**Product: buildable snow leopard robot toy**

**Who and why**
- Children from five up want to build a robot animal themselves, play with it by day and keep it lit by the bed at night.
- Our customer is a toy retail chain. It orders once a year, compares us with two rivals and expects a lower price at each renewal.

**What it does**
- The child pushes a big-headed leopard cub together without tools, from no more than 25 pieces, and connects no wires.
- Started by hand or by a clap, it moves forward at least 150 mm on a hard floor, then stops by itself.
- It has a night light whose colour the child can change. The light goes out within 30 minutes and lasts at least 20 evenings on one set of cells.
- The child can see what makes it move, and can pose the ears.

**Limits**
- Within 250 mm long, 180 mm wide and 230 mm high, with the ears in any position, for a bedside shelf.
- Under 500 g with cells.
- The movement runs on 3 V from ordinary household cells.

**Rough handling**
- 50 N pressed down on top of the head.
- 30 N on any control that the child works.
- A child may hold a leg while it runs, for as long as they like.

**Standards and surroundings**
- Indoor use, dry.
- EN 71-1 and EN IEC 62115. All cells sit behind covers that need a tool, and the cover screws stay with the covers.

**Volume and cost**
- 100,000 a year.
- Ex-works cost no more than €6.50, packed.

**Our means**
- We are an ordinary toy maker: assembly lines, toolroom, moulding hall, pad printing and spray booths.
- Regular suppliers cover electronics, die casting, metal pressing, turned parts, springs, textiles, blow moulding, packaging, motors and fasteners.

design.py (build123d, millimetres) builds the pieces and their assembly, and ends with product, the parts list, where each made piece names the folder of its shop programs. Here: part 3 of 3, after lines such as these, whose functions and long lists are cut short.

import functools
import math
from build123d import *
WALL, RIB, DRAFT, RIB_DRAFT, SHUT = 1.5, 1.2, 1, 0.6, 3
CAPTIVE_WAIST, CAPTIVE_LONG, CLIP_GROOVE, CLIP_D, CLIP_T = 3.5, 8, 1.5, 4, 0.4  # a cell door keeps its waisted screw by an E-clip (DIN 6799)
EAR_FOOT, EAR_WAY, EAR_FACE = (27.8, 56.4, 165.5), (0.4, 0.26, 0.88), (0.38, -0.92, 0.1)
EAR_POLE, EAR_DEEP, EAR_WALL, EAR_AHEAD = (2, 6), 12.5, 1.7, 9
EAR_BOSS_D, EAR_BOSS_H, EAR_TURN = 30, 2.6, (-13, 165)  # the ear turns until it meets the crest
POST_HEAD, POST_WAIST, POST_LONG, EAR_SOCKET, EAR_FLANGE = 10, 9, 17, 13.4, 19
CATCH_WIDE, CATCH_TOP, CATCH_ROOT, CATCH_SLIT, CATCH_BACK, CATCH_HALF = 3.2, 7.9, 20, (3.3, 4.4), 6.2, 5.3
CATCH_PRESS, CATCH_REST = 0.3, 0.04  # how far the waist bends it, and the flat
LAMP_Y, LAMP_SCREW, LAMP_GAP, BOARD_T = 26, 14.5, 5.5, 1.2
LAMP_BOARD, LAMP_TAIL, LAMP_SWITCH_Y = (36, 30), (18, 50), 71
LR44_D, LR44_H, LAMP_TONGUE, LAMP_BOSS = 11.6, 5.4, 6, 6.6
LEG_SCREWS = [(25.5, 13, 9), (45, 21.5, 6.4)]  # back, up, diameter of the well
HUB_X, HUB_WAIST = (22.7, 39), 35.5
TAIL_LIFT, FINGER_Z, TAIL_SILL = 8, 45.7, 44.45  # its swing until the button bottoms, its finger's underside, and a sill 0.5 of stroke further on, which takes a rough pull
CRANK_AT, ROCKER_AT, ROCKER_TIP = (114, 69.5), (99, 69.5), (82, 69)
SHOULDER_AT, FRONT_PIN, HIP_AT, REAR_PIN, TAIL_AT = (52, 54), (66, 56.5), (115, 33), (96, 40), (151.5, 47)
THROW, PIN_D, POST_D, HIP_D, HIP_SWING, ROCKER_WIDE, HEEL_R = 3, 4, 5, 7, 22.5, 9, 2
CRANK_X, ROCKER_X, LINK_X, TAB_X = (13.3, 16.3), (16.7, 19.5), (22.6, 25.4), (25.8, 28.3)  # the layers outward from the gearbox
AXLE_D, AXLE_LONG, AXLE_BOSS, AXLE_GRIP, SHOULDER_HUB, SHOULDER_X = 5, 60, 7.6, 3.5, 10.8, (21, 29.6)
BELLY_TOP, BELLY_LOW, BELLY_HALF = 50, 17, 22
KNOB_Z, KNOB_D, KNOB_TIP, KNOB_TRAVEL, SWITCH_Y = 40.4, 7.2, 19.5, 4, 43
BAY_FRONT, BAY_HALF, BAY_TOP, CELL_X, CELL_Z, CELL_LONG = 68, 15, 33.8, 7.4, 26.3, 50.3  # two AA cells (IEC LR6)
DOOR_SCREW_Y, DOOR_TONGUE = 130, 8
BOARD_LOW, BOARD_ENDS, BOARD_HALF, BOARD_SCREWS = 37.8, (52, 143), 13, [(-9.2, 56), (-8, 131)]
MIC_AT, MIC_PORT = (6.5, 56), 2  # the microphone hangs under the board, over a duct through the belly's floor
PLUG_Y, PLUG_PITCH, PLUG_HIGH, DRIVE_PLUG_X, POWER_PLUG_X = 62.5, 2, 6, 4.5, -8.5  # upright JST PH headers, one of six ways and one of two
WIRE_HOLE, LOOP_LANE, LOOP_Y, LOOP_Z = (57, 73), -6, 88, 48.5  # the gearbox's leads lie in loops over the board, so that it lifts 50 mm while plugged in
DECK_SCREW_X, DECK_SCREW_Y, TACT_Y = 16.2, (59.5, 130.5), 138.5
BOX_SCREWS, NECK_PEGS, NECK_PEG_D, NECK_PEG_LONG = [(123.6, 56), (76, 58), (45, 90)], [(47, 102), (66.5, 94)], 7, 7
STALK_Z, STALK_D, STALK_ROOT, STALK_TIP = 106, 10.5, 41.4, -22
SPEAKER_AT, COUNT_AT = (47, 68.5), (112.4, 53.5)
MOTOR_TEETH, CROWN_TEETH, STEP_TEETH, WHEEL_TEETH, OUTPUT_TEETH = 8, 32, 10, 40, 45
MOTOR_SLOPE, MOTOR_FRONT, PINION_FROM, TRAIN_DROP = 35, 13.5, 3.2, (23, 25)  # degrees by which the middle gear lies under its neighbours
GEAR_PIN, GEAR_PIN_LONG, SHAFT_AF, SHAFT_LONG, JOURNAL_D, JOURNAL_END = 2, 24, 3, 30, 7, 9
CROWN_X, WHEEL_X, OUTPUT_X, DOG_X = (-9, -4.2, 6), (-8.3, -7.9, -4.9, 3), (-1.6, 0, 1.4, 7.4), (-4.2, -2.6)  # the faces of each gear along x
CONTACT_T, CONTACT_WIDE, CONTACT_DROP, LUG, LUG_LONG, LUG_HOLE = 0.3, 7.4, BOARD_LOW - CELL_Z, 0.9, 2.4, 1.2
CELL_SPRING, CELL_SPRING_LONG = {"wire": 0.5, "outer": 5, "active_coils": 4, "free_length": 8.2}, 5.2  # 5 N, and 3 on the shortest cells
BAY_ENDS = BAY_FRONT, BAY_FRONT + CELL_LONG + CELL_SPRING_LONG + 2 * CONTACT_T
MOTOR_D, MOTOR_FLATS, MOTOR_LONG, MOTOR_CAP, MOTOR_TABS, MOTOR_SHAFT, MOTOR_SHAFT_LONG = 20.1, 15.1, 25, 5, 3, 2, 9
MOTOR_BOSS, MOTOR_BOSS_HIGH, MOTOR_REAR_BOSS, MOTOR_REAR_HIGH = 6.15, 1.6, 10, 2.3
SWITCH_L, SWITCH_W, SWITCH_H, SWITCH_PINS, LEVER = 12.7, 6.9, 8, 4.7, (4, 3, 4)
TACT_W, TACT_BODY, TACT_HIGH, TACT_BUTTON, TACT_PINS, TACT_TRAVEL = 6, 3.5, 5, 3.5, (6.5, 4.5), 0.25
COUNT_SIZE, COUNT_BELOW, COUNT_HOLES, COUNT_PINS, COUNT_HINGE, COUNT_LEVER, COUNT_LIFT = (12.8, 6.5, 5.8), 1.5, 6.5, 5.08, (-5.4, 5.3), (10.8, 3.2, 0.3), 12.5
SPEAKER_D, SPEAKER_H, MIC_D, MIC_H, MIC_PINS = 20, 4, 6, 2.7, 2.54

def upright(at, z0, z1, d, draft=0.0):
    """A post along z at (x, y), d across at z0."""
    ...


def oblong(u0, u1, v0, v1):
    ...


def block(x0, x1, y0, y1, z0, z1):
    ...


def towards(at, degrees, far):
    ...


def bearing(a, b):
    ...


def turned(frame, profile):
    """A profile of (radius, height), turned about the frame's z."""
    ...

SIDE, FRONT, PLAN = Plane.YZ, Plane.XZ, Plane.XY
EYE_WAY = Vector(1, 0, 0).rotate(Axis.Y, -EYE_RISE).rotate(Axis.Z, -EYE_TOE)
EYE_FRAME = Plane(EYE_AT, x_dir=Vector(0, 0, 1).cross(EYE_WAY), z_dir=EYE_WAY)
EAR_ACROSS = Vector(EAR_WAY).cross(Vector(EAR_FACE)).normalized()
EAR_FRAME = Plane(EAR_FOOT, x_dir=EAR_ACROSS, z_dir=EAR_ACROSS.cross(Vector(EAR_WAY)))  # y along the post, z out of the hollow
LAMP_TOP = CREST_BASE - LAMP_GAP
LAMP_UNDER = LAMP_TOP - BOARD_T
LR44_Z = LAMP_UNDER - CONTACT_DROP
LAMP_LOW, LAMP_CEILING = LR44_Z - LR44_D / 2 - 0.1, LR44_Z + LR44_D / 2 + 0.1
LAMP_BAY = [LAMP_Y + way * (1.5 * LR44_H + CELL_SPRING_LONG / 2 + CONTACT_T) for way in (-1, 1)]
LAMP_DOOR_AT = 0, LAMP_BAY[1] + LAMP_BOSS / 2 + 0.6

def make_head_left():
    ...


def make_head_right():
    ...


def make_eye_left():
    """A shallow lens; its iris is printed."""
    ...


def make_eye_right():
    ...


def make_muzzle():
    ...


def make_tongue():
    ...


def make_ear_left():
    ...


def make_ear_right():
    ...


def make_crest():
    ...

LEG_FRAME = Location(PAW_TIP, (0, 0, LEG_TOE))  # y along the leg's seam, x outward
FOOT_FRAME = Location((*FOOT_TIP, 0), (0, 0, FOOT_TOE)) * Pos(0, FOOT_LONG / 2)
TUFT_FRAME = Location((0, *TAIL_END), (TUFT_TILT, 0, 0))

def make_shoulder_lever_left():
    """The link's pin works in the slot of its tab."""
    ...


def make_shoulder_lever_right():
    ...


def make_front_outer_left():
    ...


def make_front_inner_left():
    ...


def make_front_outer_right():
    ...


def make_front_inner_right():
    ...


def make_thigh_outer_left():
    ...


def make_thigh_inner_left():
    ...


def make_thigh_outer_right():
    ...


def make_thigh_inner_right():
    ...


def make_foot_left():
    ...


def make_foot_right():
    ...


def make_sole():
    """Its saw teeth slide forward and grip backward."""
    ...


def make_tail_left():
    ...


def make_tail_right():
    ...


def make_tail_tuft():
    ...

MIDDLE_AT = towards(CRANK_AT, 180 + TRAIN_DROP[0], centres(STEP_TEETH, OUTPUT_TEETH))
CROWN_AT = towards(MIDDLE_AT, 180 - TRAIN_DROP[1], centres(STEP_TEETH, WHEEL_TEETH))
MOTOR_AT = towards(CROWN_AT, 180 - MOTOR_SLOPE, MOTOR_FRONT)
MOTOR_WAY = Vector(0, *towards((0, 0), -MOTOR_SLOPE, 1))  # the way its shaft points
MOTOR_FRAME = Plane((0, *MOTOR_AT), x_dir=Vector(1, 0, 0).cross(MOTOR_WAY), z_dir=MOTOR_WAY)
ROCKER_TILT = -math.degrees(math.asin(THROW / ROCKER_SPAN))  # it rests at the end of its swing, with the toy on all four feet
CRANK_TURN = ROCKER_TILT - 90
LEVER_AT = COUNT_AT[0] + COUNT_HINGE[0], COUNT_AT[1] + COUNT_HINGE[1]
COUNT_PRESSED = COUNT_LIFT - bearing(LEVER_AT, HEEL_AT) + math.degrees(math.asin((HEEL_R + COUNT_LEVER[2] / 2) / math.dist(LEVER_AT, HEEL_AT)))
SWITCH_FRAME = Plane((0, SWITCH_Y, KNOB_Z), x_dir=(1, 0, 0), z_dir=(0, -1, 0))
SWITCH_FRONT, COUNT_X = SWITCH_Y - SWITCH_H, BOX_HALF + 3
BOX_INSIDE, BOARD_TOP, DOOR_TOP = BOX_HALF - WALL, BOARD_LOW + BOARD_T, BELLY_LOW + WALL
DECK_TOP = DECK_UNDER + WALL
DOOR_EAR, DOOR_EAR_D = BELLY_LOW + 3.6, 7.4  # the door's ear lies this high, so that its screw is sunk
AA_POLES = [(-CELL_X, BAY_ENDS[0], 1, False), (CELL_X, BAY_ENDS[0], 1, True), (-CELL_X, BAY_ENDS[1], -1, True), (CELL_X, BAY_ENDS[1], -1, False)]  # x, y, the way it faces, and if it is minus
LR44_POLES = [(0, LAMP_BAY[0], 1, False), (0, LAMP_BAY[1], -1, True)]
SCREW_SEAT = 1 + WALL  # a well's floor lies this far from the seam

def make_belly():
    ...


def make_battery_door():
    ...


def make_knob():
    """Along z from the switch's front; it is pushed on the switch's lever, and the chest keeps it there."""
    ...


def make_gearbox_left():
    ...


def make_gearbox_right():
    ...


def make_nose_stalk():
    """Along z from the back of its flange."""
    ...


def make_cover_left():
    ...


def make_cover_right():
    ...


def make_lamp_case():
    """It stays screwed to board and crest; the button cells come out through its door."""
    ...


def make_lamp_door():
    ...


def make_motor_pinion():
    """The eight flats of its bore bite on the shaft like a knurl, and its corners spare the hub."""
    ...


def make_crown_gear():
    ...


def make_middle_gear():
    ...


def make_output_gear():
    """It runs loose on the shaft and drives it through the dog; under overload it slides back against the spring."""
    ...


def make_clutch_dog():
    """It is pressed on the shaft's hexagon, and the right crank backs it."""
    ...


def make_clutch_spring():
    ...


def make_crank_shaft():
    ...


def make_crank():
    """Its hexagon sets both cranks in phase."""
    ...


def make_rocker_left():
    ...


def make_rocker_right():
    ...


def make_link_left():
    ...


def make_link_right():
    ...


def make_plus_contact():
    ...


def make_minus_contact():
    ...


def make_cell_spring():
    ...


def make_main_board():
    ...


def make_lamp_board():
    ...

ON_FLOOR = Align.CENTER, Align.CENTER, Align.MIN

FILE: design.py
def make_motor():
    with BuildPart() as motor:
        for less, top, long in ((0, 0, MOTOR_LONG - MOTOR_CAP), (1, MOTOR_CAP - MOTOR_LONG, MOTOR_CAP)):
            with BuildSketch(PLAN.offset(top)):
                Circle((MOTOR_D - less) / 2)
                Rectangle(MOTOR_D + 1, MOTOR_FLATS - less, mode=Mode.INTERSECT)
            extrude(amount=-long)
        fillet(motor.faces().sort_by(Axis.Z)[-1].edges(), 0.9)
        add([upright((0, 0), 0, MOTOR_BOSS_HIGH, MOTOR_BOSS), upright((0, 0), -MOTOR_LONG, -MOTOR_LONG - MOTOR_REAR_HIGH, MOTOR_REAR_BOSS)])
        add(upright((0, 0), -2.6, MOTOR_BOSS_HIGH, MOTOR_SHAFT + 0.04), mode=Mode.SUBTRACT)
        with Locations(*[(side * MOTOR_D * 0.33, 0, -MOTOR_LONG - MOTOR_TABS) for side in (1, -1)]):
            Box(0.4, 2, MOTOR_TABS, align=ON_FLOOR)
    return motor.part


def rod(d, low, high, ends=0.2):
    with BuildPart() as rod:
        add(upright((0, 0), low, high, d))
        chamfer(rod.edges().filter_by(GeomType.CIRCLE), ends)
    return rod.part


def make_motor_shaft():
    return rod(MOTOR_SHAFT, -2.5, MOTOR_SHAFT_LONG)


def make_gear_pin():
    return rod(GEAR_PIN, 0, GEAR_PIN_LONG)


def make_shoulder_axle():
    return rod(AXLE_D, 0, AXLE_LONG, 0.5)


def make_cell():
    """The pip is its plus."""
    with BuildPart() as cell:
        add(rod(14.3, 0, CELL_LONG - 1.2, 0.4))
        Cylinder(2.55, CELL_LONG, align=ON_FLOOR)
    return cell.part


def make_button_cell():
    """The flat can is its plus, and the raised cap its minus."""
    with BuildPart() as cell:
        add(rod(LR44_D, 0, LR44_H - 0.3, 0.3))
        Cylinder(4.4, LR44_H, align=ON_FLOOR)
    return cell.part


def tapping_screw(d, long):
    with BuildPart() as screw:
        with BuildSketch(Plane.XZ):
            Polygon((0, -long), (0.1 * d, -long), (d / 2, 0.8 * d - long), (d / 2, 0), (0.95 * d, 0), (0.95 * d, 0.48 * d), (0.63 * d, 0.83 * d), (0, 0.83 * d), align=None)
        revolve(axis=Axis.Z)
        with Locations(*[Location((0, 0, 0.4 * d), (0, 0, a)) for a in (0, 90)]):
            Box(d, 0.22 * d, d, align=ON_FLOOR, mode=Mode.SUBTRACT)
    return screw.part


def make_door_screw():
    with BuildPart() as screw:
        add(tapping_screw(2.2, CAPTIVE_LONG))
        add(turned(PLAN, oblong(CLIP_GROOVE / 2, 2, -CAPTIVE_WAIST, 0)), mode=Mode.SUBTRACT)
    return screw.part


def make_door_clip():
    with BuildPart() as clip:
        with BuildSketch():
            Circle(CLIP_D / 2)
            Circle(CLIP_GROOVE / 2, mode=Mode.SUBTRACT)
            Polygon((0, -0.64), (0.5, -0.64), (CLIP_D / 2, -0.9), (CLIP_D / 2, 0.9), (0.5, 0.64), (0, 0.64), align=None, mode=Mode.SUBTRACT)
        extrude(amount=CLIP_T)
    return clip.part


def make_power_switch():
    with BuildPart() as switch:
        Box(SWITCH_L, SWITCH_W, SWITCH_H, align=ON_FLOOR)
        with Locations((0, 0, SWITCH_H)):
            Box(LEVER[0] + KNOB_TRAVEL + 0.2, LEVER[1] + 0.2, 2, mode=Mode.SUBTRACT)
        with Locations(*[(k * SWITCH_PINS, 0, -1.2) for k in (-1, 0, 1)]):
            Box(1.2, 0.4, 4)
    return switch.part


def make_power_lever():
    with BuildPart() as lever:
        with Locations((-KNOB_TRAVEL / 2, 0, SWITCH_H - 0.95)):
            Box(LEVER[0], LEVER[1], LEVER[2] + 0.95, align=ON_FLOOR)
    return lever.part


def make_tail_switch():
    with BuildPart() as switch:
        Box(TACT_W, TACT_W, TACT_BODY, align=ON_FLOOR)
        with Locations((0, 0, TACT_BODY)):
            Cylinder(TACT_BUTTON / 2 + 0.1, 2.6, mode=Mode.SUBTRACT)
        with GridLocations(*TACT_PINS, 2, 2):
            with Locations((0, 0, -3.5)):
                Box(0.3, 0.7, 4.5, align=ON_FLOOR)
            with Locations((0, 0, 1)):
                Box(0.7, 0.7, 0.3, align=ON_FLOOR)
    return switch.part


def make_tail_button():
    return rod(TACT_BUTTON, TACT_BODY - 0.8, TACT_HIGH, 0.15)


def make_count_switch():
    long, high, thick = COUNT_SIZE
    with BuildPart() as switch:
        add(block(-long / 2, long / 2, -COUNT_BELOW, high - COUNT_BELOW, 0, thick))
        chamfer(switch.edges().filter_by(Axis.Z), 0.4)
        add([upright((side * COUNT_HOLES / 2, 0), 0, thick, 2) for side in (1, -1)], mode=Mode.SUBTRACT)
        add(upright(COUNT_HINGE, (thick - COUNT_LEVER[1]) / 2 - 0.1, (thick + COUNT_LEVER[1]) / 2 + 0.1, 1.3), mode=Mode.SUBTRACT)
        with Locations(*[(k * COUNT_PINS, -COUNT_BELOW - 1.75, thick / 2) for k in (-1, 0, 1)]):
            Box(0.5, 3.5, 1.2)
    return switch.part


def make_count_lever():
    with BuildPart() as lever:
        with Locations(Location((*COUNT_HINGE, COUNT_SIZE[2] / 2), (0, 0, COUNT_LIFT - COUNT_PRESSED))):
            Cylinder(0.6, COUNT_LEVER[1])
            with Locations((COUNT_LEVER[0] / 2, 0, 0)):
                Box(COUNT_LEVER[0], COUNT_LEVER[2], COUNT_LEVER[1])
    return lever.part


def make_speaker():
    r = SPEAKER_D / 2
    with BuildPart() as speaker:
        with BuildSketch(Plane.XZ):
            Polygon((0, -SPEAKER_H), (r / 2, -SPEAKER_H), (r / 2, -2.5), (r - 2.3, -2.5), (r - 1.9, -1), (r, -1), (r, 0), (r - 1.6, 0), (r - 1.6, -0.4), (3.6, -1.2), (0, -0.4), align=None)
        revolve(axis=Axis.Z)
        with Locations((-1.2, -6.2, -3.1), (1.2, -6.2, -3.1)):
            Box(1.6, 1.6, 0.6, align=ON_FLOOR)  # solder pads
    return speaker.part


def make_microphone():
    with BuildPart() as microphone:
        add(rod(MIC_D, 0, MIC_H))
        add([upright((side * MIC_PINS / 2, 0), -2, 0.2, 0.4) for side in (1, -1)])  # plus lies at -x
    return microphone.part


# ---------------------------------------------------------------- assembly
def across(place):
    """The place of a right piece, from that of the left one."""
    frame, flip = Plane(place), lambda v: Vector(-v.X, v.Y, v.Z)
    return Plane(flip(frame.origin), x_dir=-flip(frame.x_dir), z_dir=flip(frame.z_dir)).location


def on_side(at, x=0.0):
    """The place of a piece whose axis lies along x, at (y, z)."""
    return SIDE.location * Pos(*at, x)


def looking(origin, way, x_dir=None):
    return Plane(origin, x_dir=x_dir, z_dir=way).location


def hinge(name, moves, at, on="module", axis=(1, 0, 0), **more):
    return {"name": name, "type": "hinge", "on": on, "moves": moves, "at": list(at), "axis": list(axis), **more}


def put(copy, way, travel):
    return {"put": copy if isinstance(copy, list) else [copy], "from": list(way), "travel": travel}


def pole_place(x, y, way, top):
    """The place of a contact that hangs from a board's underside and faces that way."""
    return looking((x, y, top), (0, way, 0), (way, 0, 0))


def lead(colour, *stations):
    """A 26 AWG wire inside the module, through (point, direction)."""
    return {"d": 0.9, "finish": f"{colour} plastic", "through": [["module", list(Vector(point)), list(Vector(way).normalized())] for point, way in stations]}


def into_plug(x, side):
    """A wire arches through the hole in the gearbox's floor into its plug, from behind (side 1) or from the front."""
    return [((x, PLUG_Y + side * 3.5, BELLY_TOP), (0, -side, 0)), ((x, PLUG_Y, BOARD_TOP + PLUG_HIGH), (0, 0, -1))]


def drive_pin(k):
    return DRIVE_PLUG_X + (k - 2.5) * PLUG_PITCH


def service_loop(k):
    """Down through the floor, back over the board, and round to that pin of the six-way plug."""
    x, lane = drive_pin(k), LOOP_LANE - k
    return [((lane, WIRE_HOLE[1] - 8, BELLY_TOP + 4), (0, 1, -1.3)), ((lane, WIRE_HOLE[1], LOOP_Z), (0, 1, 0)), ((lane, LOOP_Y, LOOP_Z), (0, 1, 0)),
            (((x + lane) / 2, LOOP_Y + (x - lane) / 2, LOOP_Z), (1, 0, 0)), ((x, LOOP_Y, LOOP_Z), (0, -1, 0)), ((x, WIRE_HOLE[1], LOOP_Z), (0, -1, 0)), *into_plug(x, 1)]


def count_lead(k):
    """From one of the count switch's pins, in a loop across the board, and forward to the six-way plug."""
    x, y, low, back = drive_pin(4 + k), COUNT_AT[0] - k * COUNT_PINS, BOARD_TOP + 5.5, COUNT_AT[0] - 12.5 + 1.2 * k
    return [((COUNT_X + COUNT_SIZE[2] / 2, y, COUNT_AT[1] - COUNT_BELOW - 3.3), (0, 0, -1)), ((BOARD_HALF, y, low), (-1, 0, 0)), ((0, y, low), (-1, 0, 0)),
            (((back - y) / 2, (y + back) / 2, low), (0, -1, 0)), ((0, back, low), (1, 0, 0)), ((x - 4, back, low), (1, 0, 0)), ((x, back - 4, low), (0, -1, 0)),
            ((x, WIRE_HOLE[1], LOOP_Z), (0, -1, 0.2)), *into_plug(x, 1)]


if __name__ == "__main__":
    screw, small_screw, lamp_screw = tapping_screw(2.9, 9.5), tapping_screw(2.2, 6.5), tapping_screw(2.2, 9.5)
    sole, crank, gear_pin, cell, button_cell = make_sole(), make_crank(), make_gear_pin(), make_cell(), make_button_cell()
    plus_contact, minus_contact, cell_spring, door_screw, door_clip = make_plus_contact(), make_minus_contact(), make_cell_spring(), make_door_screw(), make_door_clip()
    power_switch, power_lever, knob = make_power_switch(), make_power_lever(), make_knob()
    HERE, AHEAD, BEHIND, UP, DOWN, LEFT, RIGHT = Location(), (0, -1, 0), (0, 1, 0), (0, 0, 1), (0, 0, -1), (1, 0, 0), (-1, 0, 0)
    poles = [(pole_place(x, y, way, top), minus) for group, top in ((AA_POLES, BOARD_LOW), (LR44_POLES, LAMP_UNDER)) for x, y, way, minus in group]
    springs = [place * Pos(0, CONTACT_DROP, CONTACT_T) for place, minus in poles if minus]
    switches = SWITCH_FRAME.location, Pos(0, LAMP_SWITCH_Y, LAMP_TOP) * Rot(0, 0, 180)
    doors = (0, DOOR_SCREW_Y, DOOR_EAR), (*LAMP_DOOR_AT, LAMP_LOW)
    crank_place = on_side(CRANK_AT) * Rot(0, 0, CRANK_TURN)
    leg_screws = [LEG_FRAME * looking((-SCREW_SEAT, y, z), RIGHT) for y, z, _ in LEG_SCREWS]
    speaker_place = looking((0.8 - BOX_INSIDE, *SPEAKER_AT), RIGHT, DOWN)

    assembly = Compound(children=[
        HERE * make_belly(),  # Belly-1
        HERE * make_battery_door(),  # Battery door-1
        *[looking((x, y + way * (CONTACT_T + CELL_LONG), CELL_Z), (0, -way, 0)) * cell for x, y, way, minus in AA_POLES if not minus],  # Cell
        Pos(0, 0, BOARD_LOW) * make_main_board(),  # Main board-1
        *[place * plus_contact for place, minus in poles if not minus],  # Plus contact
        *[place * minus_contact for place, minus in poles if minus],  # Minus contact
        *[place * cell_spring for place in springs],  # Cell spring
        looking((*MIC_AT, BOARD_LOW), DOWN, RIGHT) * make_microphone(),  # Microphone-1
        Pos(0, TACT_Y, BOARD_TOP) * make_tail_switch(),  # Tail switch-1
        Pos(0, TACT_Y, BOARD_TOP) * make_tail_button(),  # Tail button-1
        *[place * power_switch for place in switches],  # Power switch
        *[place * power_lever for place in switches],  # Power lever
        *[place * Pos(-KNOB_TRAVEL / 2, 0, SWITCH_H) * knob for place in switches],  # Knob
        HERE * make_gearbox_left(),  # Gearbox left-1
        HERE * make_gearbox_right(),  # Gearbox right-1
        MOTOR_FRAME.location * make_motor(),  # Motor-1
        MOTOR_FRAME.location * make_motor_shaft(),  # Motor shaft-1
        MOTOR_FRAME.location * Pos(0, 0, PINION_FROM) * make_motor_pinion(),  # Motor pinion-1
        *[on_side(at, -GEAR_PIN_LONG / 2) * gear_pin for at in (CROWN_AT, MIDDLE_AT)],  # Gear pin
        on_side(CROWN_AT) * make_crown_gear(),  # Crown gear-1
        on_side(MIDDLE_AT) * make_middle_gear(),  # Middle gear-1
        on_side(CRANK_AT) * make_output_gear(),  # Output gear-1
        crank_place * make_clutch_dog(),  # Clutch dog-1
        on_side(CRANK_AT, OUTPUT_X[1]) * make_clutch_spring(),  # Clutch spring-1
        crank_place * make_crank_shaft(),  # Crank shaft-1
        *[crank_place * Rot(turn, 0, 0) * crank for turn in (0, 180)],  # Crank
        on_side(COUNT_AT, COUNT_X) * make_count_switch(),  # Count switch-1
        on_side(COUNT_AT, COUNT_X) * make_count_lever(),  # Count lever-1
        speaker_place * make_speaker(),  # Speaker-1
        on_side(SHOULDER_AT, -AXLE_LONG / 2) * make_shoulder_axle(),  # Shoulder axle-1
        looking((0, STALK_ROOT, STALK_Z), AHEAD, LEFT) * make_nose_stalk(),  # Nose stalk-1
        HERE * make_rocker_left(),  # Rocker left-1
        HERE * make_rocker_right(),  # Rocker right-1
        HERE * make_link_left(),  # Link left-1
        HERE * make_link_right(),  # Link right-1
        HERE * make_shoulder_lever_left(),  # Shoulder lever left-1
        HERE * make_shoulder_lever_right(),  # Shoulder lever right-1
        LEG_FRAME * make_front_outer_left(),  # Front outer left-1
        LEG_FRAME * make_front_inner_left(),  # Front inner left-1
        across(LEG_FRAME) * make_front_outer_right(),  # Front outer right-1
        across(LEG_FRAME) * make_front_inner_right(),  # Front inner right-1
        HERE * make_cover_left(),  # Cover left-1
        HERE * make_cover_right(),  # Cover right-1
        HERE * make_thigh_outer_left(),  # Thigh outer left-1
        HERE * make_thigh_inner_left(),  # Thigh inner left-1
        HERE * make_foot_left(),  # Foot left-1
        HERE * make_thigh_outer_right(),  # Thigh outer right-1
        HERE * make_thigh_inner_right(),  # Thigh inner right-1
        HERE * make_foot_right(),  # Foot right-1
        *[place * sole for place in (FOOT_FRAME, across(FOOT_FRAME))],  # Sole
        HERE * make_tail_left(),  # Tail left-1
        HERE * make_tail_right(),  # Tail right-1
        TUFT_FRAME * make_tail_tuft(),  # Tail tuft-1
        HERE * make_head_left(),  # Head left-1
        HERE * make_head_right(),  # Head right-1
        EYE_FRAME.location * make_eye_left(),  # Eye left-1
        across(EYE_FRAME.location) * make_eye_right(),  # Eye right-1
        EAR_FRAME.location * make_ear_left(),  # Ear left-1
        across(EAR_FRAME.location) * make_ear_right(),  # Ear right-1
        HERE * make_muzzle(),  # Muzzle-1
        HERE * make_tongue(),  # Tongue-1
        HERE * make_crest(),  # Crest-1
        Pos(0, LAMP_Y, LAMP_UNDER) * make_lamp_board(),  # Lamp board-1
        *[looking((0, LAMP_BAY[0] + CONTACT_T + k * LR44_H, LR44_Z), BEHIND) * button_cell for k in range(3)],  # Button cell
        HERE * make_lamp_case(),  # Lamp case-1
        HERE * make_lamp_door(),  # Lamp door-1
        *[looking((-SCREW_SEAT, *at), RIGHT) * screw for at in BOX_SCREWS],  # Gearbox screw
        *[Pos(side * DECK_SCREW_X, y, DECK_TOP) * screw for side in (1, -1) for y in DECK_SCREW_Y],  # Deck screw
        *[place * screw for place in (*leg_screws, *map(across, leg_screws))],  # Leg screw
        *[Pos(*at, BOARD_TOP) * small_screw for at in BOARD_SCREWS],  # Board screw
        *[looking((x, y, z - WALL), DOWN) * door_screw for x, y, z in doors],  # Door screw
        *[Pos(*at) * door_clip for at in doors],  # Door clip
        *[looking((side * LAMP_SCREW, LAMP_Y, LAMP_UNDER - WALL), DOWN) * lamp_screw for side in (1, -1)],  # Lamp screw
    ])

    WHITE, ICE, POM, NYLON = ("ABS", "white plastic"), ("ABS", "#00bcc8 clear plastic"), ("acetal (POM)", "white plastic"), ("PA6", "white plastic")
    STRIP = "steel DC01", "nickel"
    SIDES, KNOBS = {"left": 1, "right": -1}, ((1, "knob"), (2, "lamp knob"))
    made = {"Belly": WHITE, "Battery door": WHITE, "Knob": WHITE, "Nose stalk": WHITE, "Muzzle": WHITE, "Lamp case": WHITE, "Lamp door": WHITE, "Crest": ICE,
            "Tongue": ("ABS", "#d8261e plastic"), "Tail tuft": ("ABS", "#1fb9bd plastic"), "Sole": ("TPE", "white plastic"),
            "Motor pinion": POM, "Crown gear": NYLON, "Middle gear": POM, "Output gear": NYLON, "Clutch dog": POM, "Crank": POM,
            "Crank shaft": ("mild steel S235", "steel"), "Clutch spring": ("spring steel", "steel"), "Main board": ("FR4", "green"), "Lamp board": ("FR4", "white"),
            "Plus contact": STRIP, "Minus contact": STRIP, "Cell spring": ("spring steel", "nickel"),
            **{f"{name} {side}": look for side in SIDES for name, look in (
                ("Gearbox", ICE), ("Cover", ICE), ("Ear", ICE), ("Head", WHITE), ("Eye", ("ABS", "#14141c plastic")), ("Front outer", WHITE), ("Front inner", WHITE),
                ("Thigh outer", WHITE), ("Thigh inner", WHITE), ("Foot", WHITE), ("Tail", WHITE), ("Rocker", NYLON), ("Link", POM), ("Shoulder lever", NYLON))}}
    MOTOR, SLIDE_SWITCH = "small brushed DC motor 130, 3 V, 12000 rpm", "slide switch SPDT, 12.7 x 6.9, 4 mm travel, lever 4"
    TACT_SWITCH, MICROSWITCH = "tactile switch 6 x 6 x 5, through-hole, 1.6 N", "lever microswitch 12.8 x 6.5 x 5.8, SPDT, 3 A"
    units = {"Motor": (MOTOR, "steel", "zinc steel", 16.6), "Motor shaft": (MOTOR, "steel", "steel", 0.27),
             "Power switch": (SLIDE_SWITCH, "steel", "zinc steel", 1.54), "Power lever": (SLIDE_SWITCH, "PA6", "black plastic", 0.3),
             "Tail switch": (TACT_SWITCH, "PA6", "black plastic", 0.25), "Tail button": (TACT_SWITCH, "PA6", "black plastic", 0.034),
             "Count switch": (MICROSWITCH, "PA6", "black plastic", 0.45), "Count lever": (MICROSWITCH, "steel", "steel", 0.1),
             "Speaker": ("mylar loudspeaker 20 mm, 8 ohm, 0.5 W", "steel", "zinc steel", 2.5),
             "Microphone": ("electret microphone capsule 6 x 2.7, pins, -42 dB, 0.5 mA", "aluminium", "aluminium", 0.25),
             "Button cell": ("alkaline button cell LR44, 1.5 V", "steel", "steel", 2)}
    tab = lambda side: MOTOR_FRAME.from_local_coords((side * MOTOR_D * 0.33, 0, 0.8 - MOTOR_LONG - MOTOR_TABS))
    catch_root = EAR_FRAME.from_local_coords((0, CATCH_ROOT - 0.5, (CATCH_SLIT[1] + CATCH_BACK) / 2))
    handed = lambda side, v: [SIDES[side] * v[0], v[1], v[2]]
    rear_leg = lambda side, n: [f"Thigh outer {side}-1", f"Thigh inner {side}-1", f"Foot {side}-1", f"Sole-{n}"]
    copies = lambda name, *numbers: [f"{name}-{n}" for n in numbers]

    product = {
        "name": "Buildable snow leopard robot toy",
        "yearly": 100000,
        "pieces": {
            **{name: {"folder": name.lower().replace(" ", "_"), "material": material, "finish": finish} for name, (material, finish) in made.items()},
            **{name: {"bought": unit, "material": material, "finish": finish, "grams": grams} for name, (unit, material, finish, grams) in units.items()},
            "Cell": {"bought": "CELL AA", "grams": 23},
            "Gear pin": {"bought": "ISO2338 2x24"},
            "Shoulder axle": {"bought": f"ISO2338 {AXLE_D}x{AXLE_LONG}"},
            **{f"{name} screw": {"bought": "TAPPING 2.9x9.5"} for name in ("Gearbox", "Deck", "Leg")},
            "Board screw": {"bought": "TAPPING 2.2x6.5"},
            "Door screw": {"bought": "captive pan-head tapping screw 2.2 x 8, waist 1.5", "material": "steel", "finish": "zinc steel", "grams": 0.3,
                           "threads": [{"male": True, "d": 2.2, "pitch": -1, "from": [0, 0, -CAPTIVE_WAIST], "to": [0, 0, -CAPTIVE_LONG]}]},
            "Door clip": {"bought": f"DIN6799 {CLIP_GROOVE}"},
            "Lamp screw": {"bought": "TAPPING 2.2x9.5"},
        },
        "bodies": {
            "left rear leg": rear_leg("left", 1),
            "right rear leg": rear_leg("right", 2),
            "module": [*(f"{name}-1" for name in (
                "Belly", "Battery door", "Main board", "Tail switch", "Motor", "Count switch", "Speaker", "Microphone", "Shoulder axle", "Nose stalk",
                "Muzzle", "Tongue", "Crest", "Lamp board", "Lamp case", "Lamp door")),
                *(f"{name} {side}-1" for name in ("Gearbox", "Cover", "Head", "Eye") for side in SIDES),
                *(copy for name in ("Cell", "Power switch", "Gear pin", "Board screw", "Lamp screw", "Door screw", "Door clip") for copy in copies(name, 1, 2)),
                *(copy for name in ("Plus contact", "Minus contact", "Cell spring", "Button cell", "Gearbox screw") for copy in copies(name, 1, 2, 3)), *copies("Deck screw", 1, 2, 3, 4)],
            "cranks": ["Crank shaft-1", "Crank-1", "Crank-2", "Output gear-1", "Clutch dog-1", "Clutch spring-1"],
            "middle gear": ["Middle gear-1"],
            "crown gear": ["Crown gear-1"],
            "rotor": ["Motor shaft-1", "Motor pinion-1"],
            **{name: members for n, side in enumerate(SIDES, 1) for name, members in (
                (f"{side} rocker", [f"Rocker {side}-1"]),
                (f"{side} link", [f"Link {side}-1"]),
                (f"{side} front leg", [f"Shoulder lever {side}-1", f"Front outer {side}-1", f"Front inner {side}-1", *copies("Leg screw", 2 * n - 1, 2 * n)]),
                (f"{side} ear", [f"Ear {side}-1"]))},
            "tail": ["Tail left-1", "Tail right-1", "Tail tuft-1"],
            "button": ["Tail button-1"],
            "count lever": ["Count lever-1"],
            **{name: [f"Knob-{n}", f"Power lever-{n}"] for n, name in KNOBS},
        },
        "joins": [  # the head's halves hold the crest and the neck captive, and each pair of leg shells its lever
            ["Motor pinion-1", "Motor shaft-1", "press"], ["Crank-1", "Crank shaft-1", "press"], ["Crank-2", "Crank shaft-1", "press"],
            ["Clutch dog-1", "Crank shaft-1", "press"], ["Count switch-1", "Gearbox left-1", "glue"], ["Speaker-1", "Gearbox right-1", "glue"],
            *[[f"Knob-{n}", f"Power lever-{n}", "press"] for n, _ in KNOBS],
            *[[part, "Main board-1", "solder"] for part in (*copies("Plus contact", 1, 2), *copies("Minus contact", 1, 2), "Tail switch-1", "Microphone-1")],
            *[[part, "Lamp board-1", "solder"] for part in ("Plus contact-3", "Minus contact-3", "Power switch-2")],
            *[[f"Cell spring-{n}", f"Minus contact-{n}", "solder"] for n in (1, 2, 3)],
            ["Head left-1", "Head right-1", "press"], ["Cover left-1", "Cover right-1", "press"], ["Tail left-1", "Tail right-1", "glue"],
            ["Tail tuft-1", "Tail left-1", "glue"], ["Tongue-1", "Muzzle-1", "glue"], ["Muzzle-1", "Nose stalk-1", "press"],
            *[join for n, side in enumerate(SIDES, 1) for join in (
                [f"Cover {side}-1", f"Gearbox {side}-1", "press"], [f"Eye {side}-1", f"Head {side}-1", "glue"], ["Shoulder axle-1", f"Gearbox {side}-1", "press"],
                [f"Thigh outer {side}-1", f"Thigh inner {side}-1", "press"], [f"Sole-{n}", f"Foot {side}-1", "press"],
                [f"Thigh inner {side}-1", "Belly-1", "snap"], [f"Ear {side}-1", f"Head {side}-1", "snap"])],
        ],
        "joints": [
            hinge("left hip", "module", (HUB_WAIST, *HIP_AT), "left rear leg", RIGHT),
            hinge("right hip", "right rear leg", (-HUB_WAIST, *HIP_AT)),
            hinge("cranks", "cranks", (0, *CRANK_AT)),
            hinge("middle gear", "middle gear", (0, *MIDDLE_AT)),
            hinge("crown gear", "crown gear", (0, *CROWN_AT)),
            hinge("rotor", "rotor", (0, *MOTOR_AT), axis=MOTOR_WAY),
            *[joint for side, x in SIDES.items() for joint in (
                hinge(f"{side} rocker", f"{side} rocker", (x * ROCKER_X[0], *ROCKER_AT)),
                hinge(f"{side} shoulder", f"{side} front leg", (x * TAB_X[0], *SHOULDER_AT)),
                hinge(f"{side} link", f"{side} link", (x * LINK_X[0], *ROCKER_TIP), f"{side} rocker"),
                hinge(f"{side} ear", f"{side} ear", handed(side, EAR_FOOT), axis=handed(side, EAR_WAY), range=sorted(x * turn for turn in EAR_TURN),
                      holds_by=[f"Ear {side}-1", f"Head {side}-1"]))],
            hinge("tail", "tail", (0, *TAIL_AT), range=[0, TAIL_LIFT], holds_by="hand"),
            {"name": "button", "type": "slide", "on": "module", "moves": "button", "at": [0, TACT_Y, BOARD_TOP], "axis": DOWN, "range": [0, TACT_TRAVEL]},
            hinge("count lever", "count lever", (COUNT_X, *LEVER_AT), axis=RIGHT, range=[-COUNT_PRESSED, 10.5 - COUNT_PRESSED]),
            *[{"name": name, "type": "slide", "on": "module", "moves": name, "at": list((place * Pos(0, 0, SWITCH_H)).position), "axis": list(Plane(place).x_dir),
               "range": [0, KNOB_TRAVEL], "holds_by": [f"Power lever-{n}", f"Power switch-{n}"]} for (n, name), place in zip(KNOBS, switches)],
        ],
        # The tail ends on the bottomed button; a rough pull bends its finger on to the belly's sill
        "stops": [{"joint": "tail", "at": 0, "between": ["Tail left-1", "Gearbox left-1"]}, {"joint": "tail", "at": TAIL_LIFT, "between": ["Tail left-1", "Tail button-1"]},
                  *[{"joint": name, "at": at, "between": [f"Power lever-{n}", f"Power switch-{n}"]} for n, name in KNOBS for at in (0, KNOB_TRAVEL)]],
        "loops": [loop for side, x in SIDES.items() for loop in (
            {"type": "slot", "between": [f"{side} rocker", "cranks"], "at": [x * ROCKER_X[0], *towards(CRANK_AT, CRANK_TURN, THROW)], "axis": LEFT,
             "along": [0, *towards((0, 0), ROCKER_TILT, 1)]},
            {"type": "slot", "between": [f"{side} front leg", f"{side} link"], "at": [x * TAB_X[0], *FRONT_PIN], "axis": LEFT,
             "along": [0, *towards((0, 0), bearing(SHOULDER_AT, FRONT_PIN), 1)]},
            {"between": [f"{side} link", f"{side} rear leg"], "at": [x * TAB_X[1], *REAR_PIN], "axis": LEFT})],
        "couples": [
            {"follows": "middle gear", "drive": "cranks", "ratio": -OUTPUT_TEETH / STEP_TEETH, "between": ["Middle gear-1", "Output gear-1"]},
            {"follows": "crown gear", "drive": "middle gear", "ratio": -WHEEL_TEETH / STEP_TEETH, "between": ["Crown gear-1", "Middle gear-1"]},
            {"follows": "rotor", "drive": "crown gear", "ratio": -CROWN_TEETH / MOTOR_TEETH, "between": ["Motor pinion-1", "Crown gear-1"]},
        ],
        "springs": [{"copy": "Clutch spring-1", "from": ["cranks", [OUTPUT_X[1], *CRANK_AT]], "to": ["cranks", [JOURNAL_END, *CRANK_AT]]},
                    *[{"copy": f"Cell spring-{n}", "from": ["module", list(place.position)], "to": ["module", list((place * Pos(0, 0, CELL_SPRING_LONG)).position)]} for n, place in enumerate(springs, 1)]],
        "limbs": [{"name": f"{side} catch", "of": f"Ear {side}-1", "box": [[-CATCH_HALF, 0, POST_WAIST / 2 - CATCH_PRESS - 0.05], [CATCH_HALF, CATCH_ROOT - 0.5, EAR_AHEAD]],
                   "at": handed(side, tuple(catch_root)), "axis": handed(side, tuple(-x * EAR_ACROSS)), "range": [0, 4]} for side, x in SIDES.items()],
        "followers": [*[{"joint": f"{side} catch", "between": [f"Ear {side}-1", f"Head {side}-1"], "toward": -1} for side in SIDES],
                      {"joint": "button", "between": ["Tail button-1", "Tail left-1"], "toward": -1},
                      {"joint": "count lever", "between": ["Count lever-1", "Rocker left-1"], "toward": -1}],
        # 72 : 1 at an efficiency of 0.73, from 0.7 mN m rated. A hop asks 0.025 N m rms and 0.05 at most. The clutch sets the peak: behind 0.6 ohm
        # of cells, fuse and switches the motor would stall at 0.098 N m on fresh cells and 0.08 at 2.6 V
        "drives": [{"joint": "cranks", "by": ["Motor-1", "Motor shaft-1"], "rated": 0.037, "peak": 0.075, "speed": 800}],
        "balances": True,

        # 3 V, 0.95 A while the clutch slips: two AA cells, their contacts soldered into the main board, a 0.75 A resettable fuse, and the chest switch (orange pair, two-way plug).
        #   Six-way plug: motor on a low-side MOSFET with flyback diode (red and black), speaker on the voice chip's transistor (yellow pair), count switch on a controller input (blue pair).
        #   On the board: microphone with its gain stage, and tail switch, each on a controller input. The motor is cut when no count comes for 2 seconds.
        # 4.5 V, 6 mA for one colour: three LR44 cells and the lamp's own switch, controller, pat sensor and three LEDs, all on the lamp board; no cable.
        # Both controllers need their programs and the voice chip its sounds, which this design leaves out.
        "cables": [
            lead("red", (tab(1), (0.7, -0.4, -0.6)), ((4, 54, 94), (0.1, -0.5, -0.8)), ((3, 51.5, 81), (-0.2, 0.1, -1)), ((-2, 57.5, 67), (-0.4, 0.5, -1)), *service_loop(1)),
            lead("black", (tab(-1), -MOTOR_FRAME.x_dir), ((-0.5, 51.5, 80), (-0.1, 0.2, -1)), ((-1, 59, 67), (-0.3, 0.5, -1)), *service_loop(0)),
            *[lead("yellow", ((speaker_place * Pos(pin * 1.2, -6.2, -3.4)).position, BEHIND), *service_loop(k)) for k, pin in ((2, -1), (3, 1))],
            *[lead("blue", *count_lead(k)) for k in (0, 1)],
            *[lead("orange", ((k * SWITCH_PINS, SWITCH_Y + 3, KNOB_Z), BEHIND), ((k * SWITCH_PINS - 4, SWITCH_Y + 8 + 2 * k, KNOB_Z + 3), (-1, 0.3, 0.5)),
                   *into_plug(POWER_PLUG_X + (k - 0.5) * PLUG_PITCH, -1)) for k in (0, 1)],
        ],
        "order": [
            put("Belly-1", UP, 40),
            {"group": "switch", "steps": [{"put": ["Power switch-1", "Power lever-1"]}, put("Knob-1", AHEAD, 10)]},
            {"put": ["@switch"], "path": [[0, 14, 0], [0, 0, 30]]},
            *[{"group": f"minus {n}", "steps": [{"put": [f"Minus contact-{n}"]}, put(f"Cell spring-{n}", Plane(place).z_dir, 10)]} for n, place in enumerate(springs, 1)],
            {"group": "board", "steps": [{"put": ["Main board-1"]}, *[put(part, DOWN, 10) for part in (["Plus contact-1", "Plus contact-2", "Microphone-1"], "@minus 1", "@minus 2")],
                                         put(["Tail switch-1", "Tail button-1"], UP, 10)]},
            put("@board", UP, 35),
            put(copies("Board screw", 1, 2), UP, 25),
            {"group": "rotor", "steps": [{"put": ["Motor-1", "Motor shaft-1"]}, put("Motor pinion-1", MOTOR_WAY, 12)]},
            {"group": "crank", "steps": [{"put": ["Crank-1"]}, put("Crank shaft-1", RIGHT, 12)]},
            {"group": "lid", "steps": [{"put": ["Gearbox right-1"]}, put("Speaker-1", LEFT, 20)]},
            {"group": "gearbox", "steps": [
                {"put": ["Gearbox left-1"]}, put(["Nose stalk-1", "Gear pin-1", "Gear pin-2"], RIGHT, 25), put("@rotor", RIGHT, 20), put("@crank", LEFT, 45),
                *[put(part, RIGHT, 30) for part in ("Clutch spring-1", "Output gear-1", "Clutch dog-1", "Crown gear-1", "Middle gear-1", "@lid")],
                put(copies("Gearbox screw", 1, 2, 3), RIGHT, 30), put("Shoulder axle-1", LEFT, 65), put("Crank-2", RIGHT, 25), put(["Count switch-1", "Count lever-1"], LEFT, 20)]},
            put("@gearbox", UP, 30),  # both plugs are pushed in from above while it is still lifted
            put(copies("Deck screw", 1, 2, 3, 4), UP, 80),
            {"group": "tail", "steps": [{"put": ["Tail left-1"]}, put("Tail right-1", RIGHT, 15), put("Tail tuft-1", Plane(TUFT_FRAME).z_dir, 15)]},
            put("@tail", BEHIND, 30),
            *[step for n, (side, x) in enumerate(SIDES.items(), 1) for inward in [handed(side, tuple(-Plane(LEG_FRAME).x_dir))] for step in (
                put(f"Rocker {side}-1", (x, 0, 0), 25),
                put(f"Link {side}-1", (x, 0, 0), 25),
                {"group": f"{side} front leg", "steps": [{"put": [f"Front outer {side}-1"]}, put(f"Shoulder lever {side}-1", inward, 30), put(f"Front inner {side}-1", inward, 35),
                                                         put(copies("Leg screw", 2 * n - 1, 2 * n), inward, 30)]},
                put(f"@{side} front leg", (x, 0, 0), 40),
                put(f"Cover {side}-1", (x, 0, 0), 70),
                {"group": f"{side} foot", "steps": [{"put": [f"Foot {side}-1"]}, put(f"Sole-{n}", DOWN, 15)]},
                {"group": f"{side} rear leg", "steps": [{"put": [f"Thigh inner {side}-1"]}, put(f"@{side} foot", (x, 0, 0), 40), put(f"Thigh outer {side}-1", (x, 0, 0), 30)]},
                put(f"@{side} rear leg", (x, 0, 0), 40))],
            {"group": "muzzle", "steps": [{"put": ["Muzzle-1"]}, put("Tongue-1", DOWN, 15)]},
            put("@muzzle", AHEAD, 25),
            *[{"group": f"{side} face", "steps": [{"put": [f"Head {side}-1"]}, put(f"Eye {side}-1", handed(side, tuple(EYE_WAY)), 15)]} for side in SIDES],
            put("@left face", LEFT, 50),
            *[{"group": f"door {n}", "steps": [{"put": [door]}, put(f"Door screw-{n}", DOWN, 15), put(f"Door clip-{n}", RIGHT, 8)]} for n, door in enumerate(("Battery door-1", "Lamp door-1"), 1)],
            {"group": "lamp", "steps": [{"put": ["Lamp board-1"]}, put("Plus contact-3", DOWN, 10), put("@minus 3", DOWN, 10), put(["Power switch-2", "Power lever-2"], UP, 10), put("Knob-2", UP, 10)]},
            {"group": "crest", "steps": [{"put": ["Crest-1"]}, put("@lamp", DOWN, 25), put("Lamp case-1", DOWN, 20), put(copies("Lamp screw", 1, 2), DOWN, 25),
                                         *[put(f"Button cell-{n}", DOWN, 20) for n in (1, 3, 2)],
                                         {"put": ["@door 2"], "turn": {"at": [0, LAMP_BAY[0] - WALL / 2, LAMP_LOW], "axis": RIGHT, "angle": 13}, "path": [[0, 3.5, -0.8], [0, 0, -15]]}]},
            put("@crest", RIGHT, 40),
            put("@right face", RIGHT, 50),
            *[put(f"Ear {side}-1", handed(side, EAR_WAY), 25) for side in SIDES],
            put("Cell-1", DOWN, 25),
            put("Cell-2", DOWN, 25),
            {"put": ["@door 1"], "turn": {"at": [0, BAY_ENDS[0] - 2.5, DOOR_TOP], "axis": RIGHT, "angle": 15}, "path": [[0, 3, -0.8], [0, 0, -20]]},
        ],
        "show": [{"move": {name: KNOB_TRAVEL for _, name in KNOBS}, "seconds": 0.5}, {"light": True, "seconds": 0.3}, {"move": {"tail": TAIL_LIFT}, "seconds": 0.4}, {"move": {"tail": 0}, "seconds": 0.3},
                 {"move": {"cranks": 9 * 360}, "seconds": 4.1, "steady": True}, {"move": {"left ear": 40, "right ear": -40}, "seconds": 0.8}],
        "spec": {"size": [None, None, 200], "volts": 3, "grams": 373,
                 "loads": [{"on": "Crest-1", "newtons": 50, "way": DOWN, "at": [0, 24, 190]}, {"joint": "knob", "newtons": 30}, {"joint": "tail", "newtons": 30}]},
    }
